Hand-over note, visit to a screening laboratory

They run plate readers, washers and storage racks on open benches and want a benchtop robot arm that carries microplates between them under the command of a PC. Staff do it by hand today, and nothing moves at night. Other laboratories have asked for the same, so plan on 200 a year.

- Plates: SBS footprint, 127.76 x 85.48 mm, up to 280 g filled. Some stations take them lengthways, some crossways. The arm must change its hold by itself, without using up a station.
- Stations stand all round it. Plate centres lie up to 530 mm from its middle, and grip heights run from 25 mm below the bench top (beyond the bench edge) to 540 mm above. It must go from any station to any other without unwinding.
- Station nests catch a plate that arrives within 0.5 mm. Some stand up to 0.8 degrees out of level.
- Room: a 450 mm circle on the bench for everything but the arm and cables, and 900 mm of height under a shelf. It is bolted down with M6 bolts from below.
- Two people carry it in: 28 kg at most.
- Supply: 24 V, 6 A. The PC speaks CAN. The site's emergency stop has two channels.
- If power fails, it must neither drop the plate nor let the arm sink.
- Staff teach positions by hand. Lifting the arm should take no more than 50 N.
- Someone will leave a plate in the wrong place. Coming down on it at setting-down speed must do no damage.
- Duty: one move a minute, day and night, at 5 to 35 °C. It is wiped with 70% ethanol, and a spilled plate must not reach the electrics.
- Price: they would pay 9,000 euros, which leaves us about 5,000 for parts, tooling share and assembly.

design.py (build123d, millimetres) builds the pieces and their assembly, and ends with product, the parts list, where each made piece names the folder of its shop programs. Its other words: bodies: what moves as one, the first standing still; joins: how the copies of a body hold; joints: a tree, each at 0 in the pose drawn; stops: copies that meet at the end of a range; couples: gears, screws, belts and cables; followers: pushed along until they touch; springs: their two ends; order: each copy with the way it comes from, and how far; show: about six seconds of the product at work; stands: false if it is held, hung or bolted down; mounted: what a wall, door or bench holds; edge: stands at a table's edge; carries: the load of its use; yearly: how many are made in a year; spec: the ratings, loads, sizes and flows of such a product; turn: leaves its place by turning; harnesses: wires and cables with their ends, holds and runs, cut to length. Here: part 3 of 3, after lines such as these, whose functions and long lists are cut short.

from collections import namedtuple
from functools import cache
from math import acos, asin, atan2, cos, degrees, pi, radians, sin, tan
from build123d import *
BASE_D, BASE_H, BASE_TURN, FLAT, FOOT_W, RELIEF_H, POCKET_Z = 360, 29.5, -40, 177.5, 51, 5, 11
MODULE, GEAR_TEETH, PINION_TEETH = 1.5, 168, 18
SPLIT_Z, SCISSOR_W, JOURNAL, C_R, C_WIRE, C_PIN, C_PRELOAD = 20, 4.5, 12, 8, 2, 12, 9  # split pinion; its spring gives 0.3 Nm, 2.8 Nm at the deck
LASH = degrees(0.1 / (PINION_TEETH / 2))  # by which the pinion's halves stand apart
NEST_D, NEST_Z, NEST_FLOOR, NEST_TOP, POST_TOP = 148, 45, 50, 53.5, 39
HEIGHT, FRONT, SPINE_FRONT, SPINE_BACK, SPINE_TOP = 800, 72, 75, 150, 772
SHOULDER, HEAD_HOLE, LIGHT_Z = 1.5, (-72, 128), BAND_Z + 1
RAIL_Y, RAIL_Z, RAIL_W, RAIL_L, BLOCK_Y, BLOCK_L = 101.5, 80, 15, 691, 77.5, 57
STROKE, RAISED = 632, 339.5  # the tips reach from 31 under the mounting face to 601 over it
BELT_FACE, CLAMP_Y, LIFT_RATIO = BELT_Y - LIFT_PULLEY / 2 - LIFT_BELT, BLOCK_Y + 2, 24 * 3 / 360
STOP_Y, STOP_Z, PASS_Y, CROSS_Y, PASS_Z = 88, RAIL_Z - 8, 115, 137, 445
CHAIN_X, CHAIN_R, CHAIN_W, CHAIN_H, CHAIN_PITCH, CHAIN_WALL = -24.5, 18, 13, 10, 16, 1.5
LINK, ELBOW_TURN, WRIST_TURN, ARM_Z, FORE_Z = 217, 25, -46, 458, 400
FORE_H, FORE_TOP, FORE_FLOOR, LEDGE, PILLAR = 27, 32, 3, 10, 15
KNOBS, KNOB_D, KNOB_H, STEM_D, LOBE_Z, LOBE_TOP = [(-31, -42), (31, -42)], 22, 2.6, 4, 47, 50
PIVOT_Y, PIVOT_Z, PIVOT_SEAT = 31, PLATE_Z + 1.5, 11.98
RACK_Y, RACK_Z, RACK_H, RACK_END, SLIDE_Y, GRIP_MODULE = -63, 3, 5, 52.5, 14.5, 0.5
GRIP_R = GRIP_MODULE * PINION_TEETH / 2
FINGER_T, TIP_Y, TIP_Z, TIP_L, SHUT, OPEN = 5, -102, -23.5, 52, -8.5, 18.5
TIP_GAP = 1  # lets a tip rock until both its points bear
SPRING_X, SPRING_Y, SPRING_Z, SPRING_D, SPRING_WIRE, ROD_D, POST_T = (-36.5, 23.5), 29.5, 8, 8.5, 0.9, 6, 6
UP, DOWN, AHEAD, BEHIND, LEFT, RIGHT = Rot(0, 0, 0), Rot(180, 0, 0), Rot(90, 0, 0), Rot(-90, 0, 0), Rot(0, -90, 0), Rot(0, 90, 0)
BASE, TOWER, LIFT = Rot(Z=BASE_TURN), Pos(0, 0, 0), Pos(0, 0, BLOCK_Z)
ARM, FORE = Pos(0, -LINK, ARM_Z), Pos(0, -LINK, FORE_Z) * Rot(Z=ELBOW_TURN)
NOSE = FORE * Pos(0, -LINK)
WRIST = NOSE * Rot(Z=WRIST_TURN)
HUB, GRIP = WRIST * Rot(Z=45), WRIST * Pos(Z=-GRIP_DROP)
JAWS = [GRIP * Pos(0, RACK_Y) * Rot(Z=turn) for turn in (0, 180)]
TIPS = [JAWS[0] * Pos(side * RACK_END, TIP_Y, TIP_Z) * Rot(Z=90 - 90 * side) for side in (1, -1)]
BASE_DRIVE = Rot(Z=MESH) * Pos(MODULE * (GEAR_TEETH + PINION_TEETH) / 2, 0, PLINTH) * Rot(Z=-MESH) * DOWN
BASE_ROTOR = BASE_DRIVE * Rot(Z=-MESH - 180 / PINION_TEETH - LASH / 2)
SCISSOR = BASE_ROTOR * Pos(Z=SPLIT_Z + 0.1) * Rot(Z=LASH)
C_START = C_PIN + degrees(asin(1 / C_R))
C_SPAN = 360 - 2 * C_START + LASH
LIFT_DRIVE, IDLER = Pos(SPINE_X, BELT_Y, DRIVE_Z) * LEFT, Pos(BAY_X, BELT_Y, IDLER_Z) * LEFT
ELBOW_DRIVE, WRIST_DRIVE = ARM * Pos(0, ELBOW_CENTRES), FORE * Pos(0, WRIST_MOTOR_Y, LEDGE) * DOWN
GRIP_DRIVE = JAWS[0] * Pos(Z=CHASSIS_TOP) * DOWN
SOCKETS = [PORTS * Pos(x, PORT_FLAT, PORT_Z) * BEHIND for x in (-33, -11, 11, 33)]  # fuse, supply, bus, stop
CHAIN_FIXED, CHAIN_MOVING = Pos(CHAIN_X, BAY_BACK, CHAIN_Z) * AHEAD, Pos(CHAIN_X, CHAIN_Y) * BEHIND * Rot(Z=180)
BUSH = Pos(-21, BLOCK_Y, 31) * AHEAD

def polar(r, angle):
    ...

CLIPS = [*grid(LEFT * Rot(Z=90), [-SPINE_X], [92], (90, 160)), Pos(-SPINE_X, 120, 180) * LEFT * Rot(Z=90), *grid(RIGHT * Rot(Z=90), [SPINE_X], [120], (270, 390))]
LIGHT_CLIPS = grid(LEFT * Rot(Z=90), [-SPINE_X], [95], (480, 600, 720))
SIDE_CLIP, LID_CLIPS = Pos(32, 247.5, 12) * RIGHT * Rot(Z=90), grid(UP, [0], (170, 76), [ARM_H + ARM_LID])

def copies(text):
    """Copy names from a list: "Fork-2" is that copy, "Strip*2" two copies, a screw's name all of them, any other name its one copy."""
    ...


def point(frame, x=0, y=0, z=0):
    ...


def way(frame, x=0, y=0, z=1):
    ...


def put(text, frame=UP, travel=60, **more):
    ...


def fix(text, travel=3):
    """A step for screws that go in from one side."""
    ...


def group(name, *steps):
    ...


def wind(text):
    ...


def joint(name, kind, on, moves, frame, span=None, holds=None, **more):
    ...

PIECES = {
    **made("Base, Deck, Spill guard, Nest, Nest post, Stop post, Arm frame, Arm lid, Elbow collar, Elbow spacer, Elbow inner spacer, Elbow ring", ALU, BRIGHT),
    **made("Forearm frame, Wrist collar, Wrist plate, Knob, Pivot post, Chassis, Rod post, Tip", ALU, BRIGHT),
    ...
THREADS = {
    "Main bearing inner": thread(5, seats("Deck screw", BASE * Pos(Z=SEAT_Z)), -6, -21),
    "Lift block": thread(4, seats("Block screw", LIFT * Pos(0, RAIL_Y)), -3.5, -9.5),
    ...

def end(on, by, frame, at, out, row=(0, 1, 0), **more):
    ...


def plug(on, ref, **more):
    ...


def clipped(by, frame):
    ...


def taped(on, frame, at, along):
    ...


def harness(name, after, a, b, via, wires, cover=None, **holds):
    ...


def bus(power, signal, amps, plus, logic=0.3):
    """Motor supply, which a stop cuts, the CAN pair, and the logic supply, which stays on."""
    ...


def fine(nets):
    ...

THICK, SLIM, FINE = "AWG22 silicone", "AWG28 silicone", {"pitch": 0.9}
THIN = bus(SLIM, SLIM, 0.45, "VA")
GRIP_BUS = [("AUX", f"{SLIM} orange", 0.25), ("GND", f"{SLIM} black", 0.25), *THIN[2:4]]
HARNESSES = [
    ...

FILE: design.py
    harness("Lift servo", "Controller screw", end("Lift servo", "lead", LIFT_DRIVE, (150, 0, -28), (1, 0, 0), pitch=1.8), plug("Controller", "J3", fitted_in_place=True, keyed="label"),
            [68, "clip", 123, "high", 235, [52, CROSS_Y, 425], [35, CROSS_Y, PASS_Z], [-45, CROSS_Y, PASS_Z], [-74, 136, 420]], bus(THICK, THICK, 2.1, "VL"), "ties",
            clip=clipped("Cable clip-4", CLIPS[3]), high=clipped("Cable clip-5", CLIPS[4])),
    harness("Arm", "Elbow servo screw", plug("Controller", "J4", fitted_in_place=True, keyed="label"),
            end("Elbow servo", "JST PH 5", ELBOW_DRIVE, (-19, 0, -37.5), (-1, 0, 0), fitted_in_place=True, keyed="label"), [], bus("AWG24 flex", "AWG24 flex", 1.1, "VA"),
            **{name: {"by": f"Chain {name} end-1", "at": point(frame, z=CHAIN_H / 2), "along": [0, 0, -1]} for name, frame in (("fixed", CHAIN_FIXED), ("moving", LIFT * CHAIN_MOVING))}) | {"runs": [
                {"via": ["a", 135, [-70, 118, 420], [-38, PASS_Y, PASS_Z], "fixed"], "cover": "braid"},
                {"via": ["fixed", 393, "moving"], "chain": True},
                {"via": ["moving", 110, point(LIFT * BUSH, z=-2.5), point(LIFT * BUSH, z=10.5), point(LIFT, -42, 55, 14), "b"], "cover": "braid"}]},
    harness("Light", "Light screw", plug("Controller", "J5", keyed="label"), plug("Light board", "J1", keyed="label"),
            [105, "low", 125, "middle", 125, "high", 130, [*HEAD_HOLE, 760], [*HEAD_HOLE, 782], [-50, 118, 787]], [("AUX>+24V", "AWG26 silicone red", 0.2), ("LAMP", "AWG26 silicone black", 0.2)], "sleeve",
            **{name: clipped(f"Small clip-{k + 4}", LIGHT_CLIPS[k]) for k, name in enumerate(("low", "middle", "high"))}),
    harness("Upper arm", "Arm lid screw", end("Elbow servo", "JST PH 5", ELBOW_DRIVE, (19, 0, -37.5), (1, 0, 0), keyed="label"), end("Slip ring rotor-1", "lead", ARM, (0, 2.5, 30.8), (0, 1, 0), (1, 0, 0), **FINE),
            [72, point(ARM, 42, 262, -22), "side", 122, point(ARM, 30, 245, 38), point(ARM, 8, 225, 37), "clip", 98, point(ARM, 10, 100, 34), "lid", 78, point(ARM, 8, 38, 34)], THIN, "sleeve",
            side=clipped("Small clip-1", ARM * SIDE_CLIP), clip=clipped("Small clip-2", ARM * LID_CLIPS[0]), lid=clipped("Small clip-3", ARM * LID_CLIPS[1])),
    harness("Elbow", "Forearm board screw", end("Slip ring capsule-1", "lead", ARM, (0, 0, 8), (0, 0, -1), **FINE), plug("Forearm board", "J1", keyed="label"),
            [110, point(FORE, 0, -3, 20), point(FORE, 1, -27, 18), point(FORE, 16, -33, 14), "ledge", 65, point(FORE, 25.5, -62, 16), point(FORE, 17, -85, 25)], THIN,
            ledge=taped("Forearm frame", FORE, (25.3, -43, LEDGE + 1.4), (0, -1, 0))),
    harness("Wrist servo", "Forearm board screw", end("Wrist servo", "lead", WRIST_DRIVE, (0, 23, -13), (0, 1, 0), (1, 0, 0), **FINE), plug("Forearm board", "J2", keyed="label"),
            [21], bus(SLIM, SLIM, 0.45, "VW", 0.05)),
    harness("Wrist", "Forearm board screw", plug("Forearm board", "J3"), end("Slip ring rotor-2", "lead", NOSE, (0, 2.5, 18), (0, 1, 0), (1, 0, 0), **FINE), [85, point(NOSE, 9, 35, 21)], GRIP_BUS),
    # A turn of slack lies in the lid's opening, so that the plug goes in while the gripper is held off
    harness("Gripper", "Wrist plate screw", end("Slip ring capsule-2", "lead", WRIST, (0, 0, -4.5), (0, 0, -1), (1, 0, 0), **FINE), plug("Gripper board", "J1"),
            [90, point(GRIP, 0, -3, 37), point(GRIP, 6, -15, 32), point(GRIP, 17, -7, 32), point(GRIP, 13, 8, 35)], [("AUX>+24V", *GRIP_BUS[0][1:]), *GRIP_BUS[1:]]),
    harness("Grip motor", "Gripper board screw", end("Grip motor", "lead", GRIP_DRIVE, (20, -6, -10), (0, -1, 0), (1, 0, 0), **FINE), plug("Gripper board", "J2"), [21], fine("MA MB +3V3 GND ENCA ENCB")),
    harness("Camera", "Gripper board screw", end("Camera", "lead", GRIP, (-10, -76, 29), (0, 1, 0), (1, 0, 0), **FINE), plug("Gripper board", "J5"), [34], fine("+5V GND TX RX PLATE")),
    *[harness(f"{side} actuator", "Gripper board screw", end(f"Actuator-{k + 1}", "lead", GRIP * Pos(*KNOBS[k]), (0, 7.5, 31), (0, 1, 0), (1, 0, 0), **FINE), plug("Gripper board", f"J{k + 3}"),
              [21], fine(" ".join(side[0] + lead for lead in ("A1", "A2", "B2", "B1")))) for k, side in enumerate(("Left", "Right"))],
]


def act(name, axis, to, grip, at, by, start, finish):
    return {"act": name, "joint": axis, "from": 0, "to": to, "grip": grip, "at": at, "hold": "Base-1", "by": by, "curve": [[0, start], [to, finish]], "source": "worked"}


FOLD = degrees(acos(-(RACK_Y + TIP_Y) / 2 / LINK))
OVER_NEST = {"base": BASE_TURN + 90 - FOLD, "elbow": 2 * FOLD - ELBOW_TURN, "wrist": -180 - FOLD - WRIST_TURN}
IN_NEST = (NEST_TOP + 8 - TIPS[0].position.Z) / LIFT_RATIO  # tips 1 over the lugs
ON_PLATE = degrees((81.5 / 2 + 5 - RACK_END) / GRIP_R)  # SBS plate, across its width above the flange
ROCK = (degrees(TIP_GAP / (TIP_L / 2 - 2)), degrees(TIP_GAP / (TIP_L / 2)))  # until the slot's floor meets the finger's end, or its shank

product = {
    "name": "Robotic microplate mover",
    "yearly": 200,
    "pieces": {name: piece | ({"threads": THREADS[name]} if name in THREADS else {}) for name, piece in PIECES.items()},
    "mounted": ["Base-1"],
    "stands": False,
    "edge": [0, -1, 300],  # the lowest grip lies under the mounting face, so it is reached only past the bench's edge
    "bodies": {name: copies(text) for name, text in {
        "base": "Base",
        "tower": "Deck, Spill guard, Dowel-5, Dowel-6, Main bearing inner, Base slip ring housing, Base servo, Spine, Strip*2, Lift rail, Stop post, Lower bumper, Upper bumper, Lift servo, Idler stud, Lift belt, "
                 "Wall grommet, Conduit, Head grommet, Cover washer*8, Idler washer, Chain fixed end, Energy chain, Insert-9, Insert-10, Chain screw, Strip screw, "
                 "Controller, Long spacer*4, Thin spacer*2, Cable clip*5, Small clip-4, Small clip-5, Small clip-6, Head plate, Light board, Slotted cover, Flared cover, Light band, Cap, Deck screw, Spine screw, Stop screw, "
                 "Bumper screw, Rail screw, Base servo screw, Lift servo screw, Idler screw, Controller screw, Tower clip screw, Head screw, Light screw, Cover screw, Cap screw",
        "base rotor": "Base servo shaft, Base pinion, Base pinion screw, Pinion pin, Pinion clip, Scissor spring",
        "scissor": "Scissor gear, Scissor pin",
        "lift rotor": "Lift servo shaft, Lift pulley, Lift pulley screw",
        "idler": "Idler",
        "upper arm": "Arm frame, Arm lid, Lift block, Carriage, Belt clamp, Chain moving end, Cable bush, Small clip*3, Arm clip screw, Arm cover, Arm tray, Elbow servo, Elbow belt, Elbow collar, Elbow spacer, Elbow bearing outer*2, "
                     "Insert*3, Slip ring rotor-1, Fork-1, Block screw, Clamp screw, Carriage chain screw, Arm screw, Arm lid screw, Elbow collar screw, Elbow servo screw, Elbow fork screw, Arm cover screw",
        "elbow rotor": "Elbow servo shaft, Elbow motor pulley, Elbow pinion screw",
        "forearm": "Forearm frame, Elbow shaft, Elbow ring, Elbow bearing inner*2, Elbow inner spacer, Elbow pulley, Elbow locknut, Slip ring capsule-1, Forearm cover, Light strip, Forearm board, Wrist servo, "
                   "Wrist belt, Wrist collar, Wrist spacer, Wrist bearing outer*2, Slip ring rotor-2, Fork-2, Elbow shaft screw, Wrist collar screw, Wrist servo screw, "
                   "Forearm lid, Forearm lid screw, Wrist fork screw, Forearm board screw, Forearm cover screw, Insert-4, Insert-5",
        "wrist rotor": "Wrist servo shaft, Wrist motor pulley",
        "wrist": "Wrist plate, Wrist shaft, Wrist bearing inner*2, Wrist pulley, Pulley flange, Wrist locknut, Slip ring capsule-2, Pivot bearing, Magnet*2, Wrist inner spacer, Wrist plate screw",
        "gripper": "Chassis, Pivot ball, Pivot post, Actuator*2, Gripper shell, Gripper lid, Gripper board, Short spacer*3, Camera, Grip motor, Finger rail*2, Rod post*2, Guide rod, Rod post screw, "
                   "Insert-6, Insert-7, Insert-8, Stop pin, Spring, Gripper lid screw, Pivot screw, Pivot post screw, Actuator screw, Grip motor screw, Camera screw, Gripper board screw, Slide screw, Shell screw",
        "left rod": "Actuator rod-1, Knob-1, Magnet-3, Knob screw-1",
        "right rod": "Actuator rod-2, Knob-2, Magnet-4, Knob screw-2",
        "grip rotor": "Grip motor shaft, Grip pinion, Grip pinion screw",
        "right finger": "Front rack, Finger block-1, Finger-1, Rack screw*4, Finger screw*2",
        "left finger": "Rear rack, Finger block-2, Finger-2, Rack screw-5, Rack screw-6, Rack screw-7, Rack screw-8, Finger screw-3, Finger screw-4",
        "right tip": "Tip-1, Tip pin-1, Grip point*2",
        "left tip": "Tip-2, Tip pin-2, Grip point-3, Grip point-4",
    }.items()},
    "joins": [[*copies(host), guest, how] for host, guests, how in (
        ("Head plate", "Upper bumper", "glue"), ("Cap", "Light band", "glue"), ("Forearm lid", "Light strip", "glue"), ("Nest post", "Base slip ring sleeve", "glue"),
        ("Elbow shaft", "Slip ring capsule-1", "glue"), ("Wrist shaft", "Slip ring capsule-2", "glue"), ("Wrist plate", "Magnet*2", "glue"),
        ("Arm cover", "Insert*3", "glue"), ("Forearm lid", "Insert-4, Insert-5", "glue"), ("Gripper lid", "Insert-6, Insert-7, Insert-8", "glue"), ("Cap", "Insert-9, Insert-10", "glue"),
        ("Carriage", "Cable bush", "glue"), ("Knob-1", "Magnet-3", "glue"), ("Knob-2", "Magnet-4", "glue"),
        ("Deck", "Spill guard", "glue"), ("Spine", "Conduit", "glue"), ("Rod post-1", "Guide rod", "glue"), ("Wrist servo shaft", "Wrist motor pulley", "glue"),
        ("Nest post", "Dowel*4", "press"), ("Deck", "Dowel-5, Dowel-6", "press"), ("Base pinion", "Pinion pin", "press"), ("Scissor gear", "Scissor pin", "press"),
        ("Elbow collar", "Elbow bearing outer*2", "press"), ("Wrist collar", "Wrist bearing outer*2", "press"), ("Wrist plate", "Pivot bearing", "press"),
        ("Chassis", "Stop pin", "press"), ("Tip-1", "Tip pin-1", "press"), ("Tip-2", "Tip pin-2", "press"),
    ) for guest in copies(guests)],
    "joints": [
        joint("base", "hinge", "base", "tower", TOWER),
        joint("base drive", "hinge", "tower", "base rotor", BASE_DRIVE * DOWN),
        joint("scissor", "hinge", "base rotor", "scissor", SCISSOR * Pos(Z=3), [-LASH, 0]),
        joint("lift", "slide", "tower", "upper arm", LIFT * Pos(0, RAIL_Y - 7), [-RAISED, STROKE - RAISED]),
        joint("lift drive", "hinge", "tower", "lift rotor", LIFT_DRIVE, [-RAISED / LIFT_RATIO, (STROKE - RAISED) / LIFT_RATIO], "Lift servo, Lift servo shaft"),
        joint("idler", "hinge", "tower", "idler", IDLER),
        joint("elbow", "hinge", "upper arm", "forearm", ARM, after={"wrist": -180 - WRIST_TURN}),  # the gripper need be tucked in only while it passes the tower
        joint("elbow drive", "hinge", "upper arm", "elbow rotor", ELBOW_DRIVE),
        joint("wrist", "hinge", "forearm", "wrist", NOSE),
        joint("wrist drive", "hinge", "forearm", "wrist rotor", WRIST_DRIVE * DOWN),
        # Both actuators drive and hold the level; the gripper turns on its ball only when it is forced up the vee
        joint("level", "ball", "wrist", "gripper", GRIP * Pos(0, PIVOT_Y, PIVOT_Z), {"tilt": [-1, 1], "lean": [-1, 1], "turn": [-0.1, 0.1]}, "Actuator-1, Actuator rod-1"),
        joint("left rod", "slide", "gripper", "left rod", GRIP * Pos(*KNOBS[0], 30), [-2.5, 2.5]),
        joint("right rod", "slide", "gripper", "right rod", GRIP * Pos(*KNOBS[1], 30), [-2.5, 2.5]),
        joint("grip", "hinge", "gripper", "grip rotor", JAWS[0], [degrees(SHUT / GRIP_R), degrees(OPEN / GRIP_R)]),
        joint("right finger", "slide", "gripper", "right finger", JAWS[0] * Pos(0, -SLIDE_Y, 12) * RIGHT, [SHUT, OPEN]),
        joint("left finger", "slide", "gripper", "left finger", JAWS[1] * Pos(0, -SLIDE_Y, 12) * RIGHT, [SHUT, OPEN]),
        joint("right tip", "hinge", "right finger", "right tip", TIPS[0] * Pos(FINGER_T / 2, 0), [-ROCK[1], ROCK[0]], holds_by="load"),
        joint("left tip", "hinge", "left finger", "left tip", TIPS[1] * Pos(FINGER_T / 2, 0), [-ROCK[0], ROCK[1]], holds_by="load"),
    ],
    "stops": [{"joint": name, "at": at, "between": copies(pair)} for name, at, pair in (
        ("lift", -RAISED, "Lift block, Lower bumper"), ("lift", STROKE - RAISED, "Lift block, Upper bumper"),
        ("right finger", SHUT, "Front rack, Rear rack"), ("right finger", OPEN, "Front rack, Stop pin"), ("scissor", 0, "Scissor gear, Ring gear"),
        ("right tip", -ROCK[1], "Tip-1, Finger-1"), ("right tip", ROCK[0], "Tip-1, Finger-1"), ("left tip", -ROCK[0], "Tip-2, Finger-2"), ("left tip", ROCK[1], "Tip-2, Finger-2"))],
    "couples": [
        {"follows": "base drive", "drive": "base", "ratio": GEAR_TEETH / PINION_TEETH, "between": copies("Base pinion, Ring gear")},
        {"follows": "lift", "drive": "lift drive", "ratio": LIFT_RATIO, "between": copies("Belt clamp, Lift pulley"), "belt": "Lift belt-1"},
        {"follows": "idler", "drive": "lift drive", "between": copies("Idler, Lift pulley"), "belt": "Lift belt-1"},
        {"follows": "elbow drive", "drive": "elbow", "between": copies("Elbow motor pulley, Elbow pulley"), "belt": "Elbow belt-1"},
        {"follows": "wrist drive", "drive": "wrist", "between": copies("Wrist motor pulley, Wrist pulley"), "belt": "Wrist belt-1"},
        {"follows": "right finger", "drive": "grip", "ratio": radians(GRIP_R), "between": copies("Front rack, Grip pinion")},
        {"follows": "left finger", "drive": "grip", "ratio": radians(GRIP_R), "between": copies("Rear rack, Grip pinion")},
    ],
    "followers": [{"joint": "left rod", "between": copies("Knob-1, Wrist plate"), "toward": -1}, {"joint": "right rod", "between": copies("Knob-2, Wrist plate"), "toward": -1}],
    "springs": [
        {"copy": "Spring-1", "from": ["gripper", point(JAWS[0], SPRING_X[0], SPRING_Y, SPRING_Z)], "to": ["left finger", point(JAWS[0], SPRING_X[1], SPRING_Y, SPRING_Z)]},
        {"copy": "Scissor spring-1", "from": ["base rotor", point(BASE_ROTOR, *polar(C_R, C_START), SPLIT_Z + 1.2)], "to": ["scissor", point(BASE_ROTOR, *polar(C_R, C_START + C_SPAN), SPLIT_Z + 1.2)]},
    ],
    "harnesses": HARNESSES,
    "order": [
        group("post", put("Nest post"), put("Dowel*2", DOWN), put("Dowel-3, Dowel-4")),
        put("Base"), put("@post"), fix("Post screw"), put("Base slip ring sleeve, Base slip ring housing"),
        {"put": copies("Fuse holder, Supply socket, Bus socket, Stop socket"), "path": [way(BASE * SOCKETS[0], z=-20), [0, 0, 40]]}, put("Panel nut*4", BASE * SOCKETS[0], 20),
        put("Main bearing outer, Main bearing inner"), fix("Bearing screw"), put("Ring gear"), fix("Gear screw"),
        group("deck", put("Deck"), put("Dowel-5, Dowel-6"), put("Spill guard")),
        group("scissor", put("Scissor gear"), put("Scissor pin"), put("Scissor spring")),
        group("pinion", put("Base pinion"), put("Pinion pin", DOWN), put("@scissor", DOWN), put("Pinion clip", BASE_ROTOR * LEFT)),
        group("base drive", put("Base servo, Base servo shaft"), put("@pinion", DOWN), fix("Base pinion screw")),
        group("lift drive", put("Lift servo, Lift servo shaft"), put("Lift pulley", LEFT), fix("Lift pulley screw")),
        group("carriage", put("Carriage"), put("Cable bush", AHEAD)),
        group("stop", put("Stop post"), put("Lower bumper", LEFT), fix("Bumper screw")),
        group("elbow drive", put("Elbow servo, Elbow servo shaft"), put("Elbow motor pulley"), fix("Elbow pinion screw")),
        group("wrist drive", put("Wrist servo, Wrist servo shaft"), put("Wrist motor pulley", DOWN)),
        group("grip drive", put("Grip motor, Grip motor shaft"), put("Grip pinion", DOWN), fix("Grip pinion screw")),
        group("wrist plate", put("Wrist plate"), put("Pivot bearing, Pivot ball", DOWN), put("Magnet*2")),
        group("wrist housing", put("Wrist collar"), put("Wrist bearing outer-1, Wrist bearing inner-1"), put("Wrist spacer, Wrist inner spacer"), put("Wrist bearing outer-2, Wrist bearing inner-2"),
              put("Forearm frame"), fix("Wrist collar screw")),
        *[group(cover, put(cover), put(inserts, DOWN)) for cover, inserts in (("Arm cover", "Insert*3"), ("Forearm lid", "Insert-4, Insert-5"), ("Gripper lid", "Insert-6, Insert-7, Insert-8"))],
        *[group(f"{side} knob", put(f"Knob-{k}"), put(f"Magnet-{k + 2}", DOWN)) for k, side in ((1, "left"), (2, "right"))],
        *[group(f"{side} finger", put(f"Finger-{k}"), put(f"Tip-{k}", JAWS[k - 1] * LEFT), put(f"Tip pin-{k}"),
                put(f"Grip point-{2 * k - 1}, Grip point-{2 * k}", JAWS[k - 1] * RIGHT, 13)) for k, side in ((1, "right"), (2, "left"))],
        group("tower", put("Spine"), put("Conduit", RIGHT, 90), put("Wall grommet", LEFT),
              put("Lift rail", AHEAD), fix("Rail screw"), put("Lift block", UP, 360), put("@lift drive", RIGHT), fix("Lift servo screw"),
              put("Idler stud, Idler"), put("Belt clamp", AHEAD), wind("Lift belt"), put("Idler washer", RIGHT), fix("Idler screw"),
              put("Cable clip*3, Small clip-4, Small clip-5, Small clip-6", LEFT), fix("Tower clip screw*3, Tower clip screw-6, Tower clip screw-7, Tower clip screw-8"),
              put("Cable clip-4, Cable clip-5", RIGHT), fix("Tower clip screw-4, Tower clip screw-5"), put("Chain fixed end, Energy chain, Chain moving end", AHEAD, 90), fix("Chain screw"),
              put("@carriage", AHEAD), fix("Block screw"), fix("Clamp screw"), fix("Carriage chain screw"), put("@deck", DOWN), fix("Spine screw"),
              {"put": ["@stop"], "path": [[0, -28, 0], [0, 0, 30]]}, fix("Stop screw"), put("@base drive"), fix("Base servo screw"),
              put("Long spacer*4", LEFT), put("Controller", LEFT), fix("Controller screw")),
        put("@tower"), fix("Deck screw"), put("Nest"), fix("Nest screw"),
        put("Head plate"), fix("Head screw"), put("Head grommet"), put("Upper bumper", AHEAD), put("Thin spacer*2"), put("Light board"), fix("Light screw"),
        group("gripper", put("Chassis"), put("Stop pin"), put("Finger rail*2", DOWN), fix("Slide screw"), put("Finger block-1", JAWS[0] * LEFT, 80), put("Finger block-2", JAWS[1] * LEFT, 80),
              put("@grip drive"), fix("Grip motor screw"), put("Front rack", DOWN), put("Rear rack", DOWN), fix("Rack screw"),
              put("Rod post*2", DOWN), fix("Rod post screw"), put("Spring", DOWN), put("Guide rod", JAWS[0] * LEFT, 100),
              put("Pivot post"), fix("Pivot post screw"), put("Actuator-1, Actuator rod-1"), put("Actuator-2, Actuator rod-2"), fix("Actuator screw"),
              put("Camera"), fix("Camera screw"), put("Short spacer*3"), put("Gripper board"), fix("Gripper board screw"),
              put("Gripper shell", DOWN), put("@Gripper lid"), fix("Shell screw"), fix("Gripper lid screw", 10),
              put("@right finger", JAWS[0] * RIGHT), fix("Finger screw*2"), put("@left finger", JAWS[1] * RIGHT), fix("Finger screw-3, Finger screw-4")),
        group("forearm", put("Wrist shaft"), put("Slip ring capsule-2, Slip ring rotor-2"), put("@wrist plate"), fix("Wrist plate screw"),
              put("@gripper", DOWN), fix("Pivot screw"), put("@left knob"), put("@right knob"), fix("Knob screw"),
              put("@wrist housing"), put("Wrist pulley"), put("Pulley flange"), put("Wrist locknut"), put("@wrist drive"), wind("Wrist belt"), fix("Wrist servo screw"),
              put("Fork-2"), fix("Wrist fork screw"), put("Elbow shaft"), fix("Elbow shaft screw"), put("Slip ring capsule-1, Slip ring rotor-1"),
              put("Forearm board"), fix("Forearm board screw"), put("Forearm cover", UP, 100), put("Elbow ring")),
        group("upper arm", put("Elbow collar"), put("Elbow bearing outer-1, Elbow bearing inner-1"), put("Elbow spacer, Elbow inner spacer"), put("Elbow bearing outer-2, Elbow bearing inner-2"),
              put("Arm frame"), fix("Elbow collar screw")),
        put("@upper arm", AHEAD), fix("Arm screw"), put("@forearm", DOWN), put("Elbow pulley"), put("Elbow locknut"),
        put("@elbow drive", DOWN), wind("Elbow belt"), fix("Elbow servo screw"), put("Fork-1"), fix("Elbow fork screw"), put("Arm lid"),
        put("Small clip-1", RIGHT), fix("Arm clip screw"), put("Small clip-2, Small clip-3"), fix("Arm lid screw"),
        put("Strip-1", RIGHT, 20), fix("Strip screw*4"), put("Strip-2", LEFT, 20), fix("Strip screw-5, Strip screw-6, Strip screw-7, Strip screw-8"),
        put("@Forearm lid", UP, 25), fix("Forearm cover screw"), fix("Forearm lid screw"), put("Light strip"), put("@Arm cover", UP, 80), put("Arm tray", DOWN), fix("Arm cover screw", 40),
        group("cap", put("Cap"), put("Insert-9, Insert-10", DOWN), put("Light band", DOWN)), put("@cap"), fix("Cap screw"),
        put("Slotted cover", LEFT, 120), put("Flared cover", RIGHT, 120), put("Cover washer*8", BEHIND), fix("Cover screw"),
    ],
    "show": [
        {"light": True, "seconds": 0.3},
        {"move": OVER_NEST, "seconds": 1.2},
        {"move": {"lift drive": IN_NEST}, "seconds": 0.9},
        {"move": {"grip": ON_PLATE}, "seconds": 0.4},
        {"move": {"lift drive": 200 / LIFT_RATIO}, "seconds": 1.1},
        {"move": {"base": 50, "elbow": -ELBOW_TURN, "wrist": -WRIST_TURN}, "seconds": 1.3},
        {"move": {"grip": degrees(12 / GRIP_R)}, "seconds": 0.4},
        {"move": {"base": 0, "elbow": 0, "wrist": 0, "lift drive": 0, "grip": 0}, "seconds": 0.9},
    ],
    "carries": [{"on": ["Tip-1", "Tip-2"], "newtons": 3.2}],
    "spec": {
        "size": [None, None, HEIGHT], "grams": 25000, "volts": 24, "watts": 115, "range_c": [4, 40], "meets": ["ethanol"], "wetted": [],  # rated mass; the pieces weigh 21 kg
        "mates": [["Nest-1", "SBS nest"]],
        "work": [{"drive": "lift drive", "by": "motor", "out": "lift", "travel": STROKE, "newtons": 3.2, "rated": 800},
                 {"drive": "grip", "by": "motor", "out": "right finger", "travel": OPEN - SHUT, "newtons": 15, "rated": 200}],
        "acts": [  # weights and spring are worked out; the drag of the bought units is an estimate
            act("swing the tower to teach", "base", 90, "Elbow collar-1", point(ARM, z=-8), ["drag of the servo's gear and the bearing's seals"], 4, 3),
            act("raise the arm to teach", "lift", 100, "Elbow collar-1", point(ARM, z=-8), ["weight", "drag of the servo's gear"], 43, 41),
            act("lift the arm after a stop, with the brake release held", "lift", 50, "Elbow collar-1", point(ARM, z=-8), ["weight", "drag of the servo's gear"], 43, 41),
            act("swing the forearm to teach", "elbow", 60, "Wrist collar-1", point(NOSE, z=-6), ["drag of the servo's gear and the belt"], 1.5, 1.2),
            act("turn the gripper to teach", "wrist", 90, "Gripper shell-1", point(GRIP, 0, -75, 24), ["cogging of the motor, drag of the belt"], 0.8, 0.6),
            act("open the fingers to free a plate", "right finger", 15, "Finger-1", point(JAWS[0], RACK_END + FINGER_T / 2, -50, TIP_Z), ["Spring-1", "drag of the gear motor"], 32, 38),
            {"act": "plate in nest", "mate": "SBS plate", "from": 0, "to": 10, "at": [0, 0, NEST_FLOOR], "hold": "Nest-1", "by": ["weight"], "curve": [[0, 0], [7, 1], [10, 1.5]], "source": "worked"},
        ],
    },
}
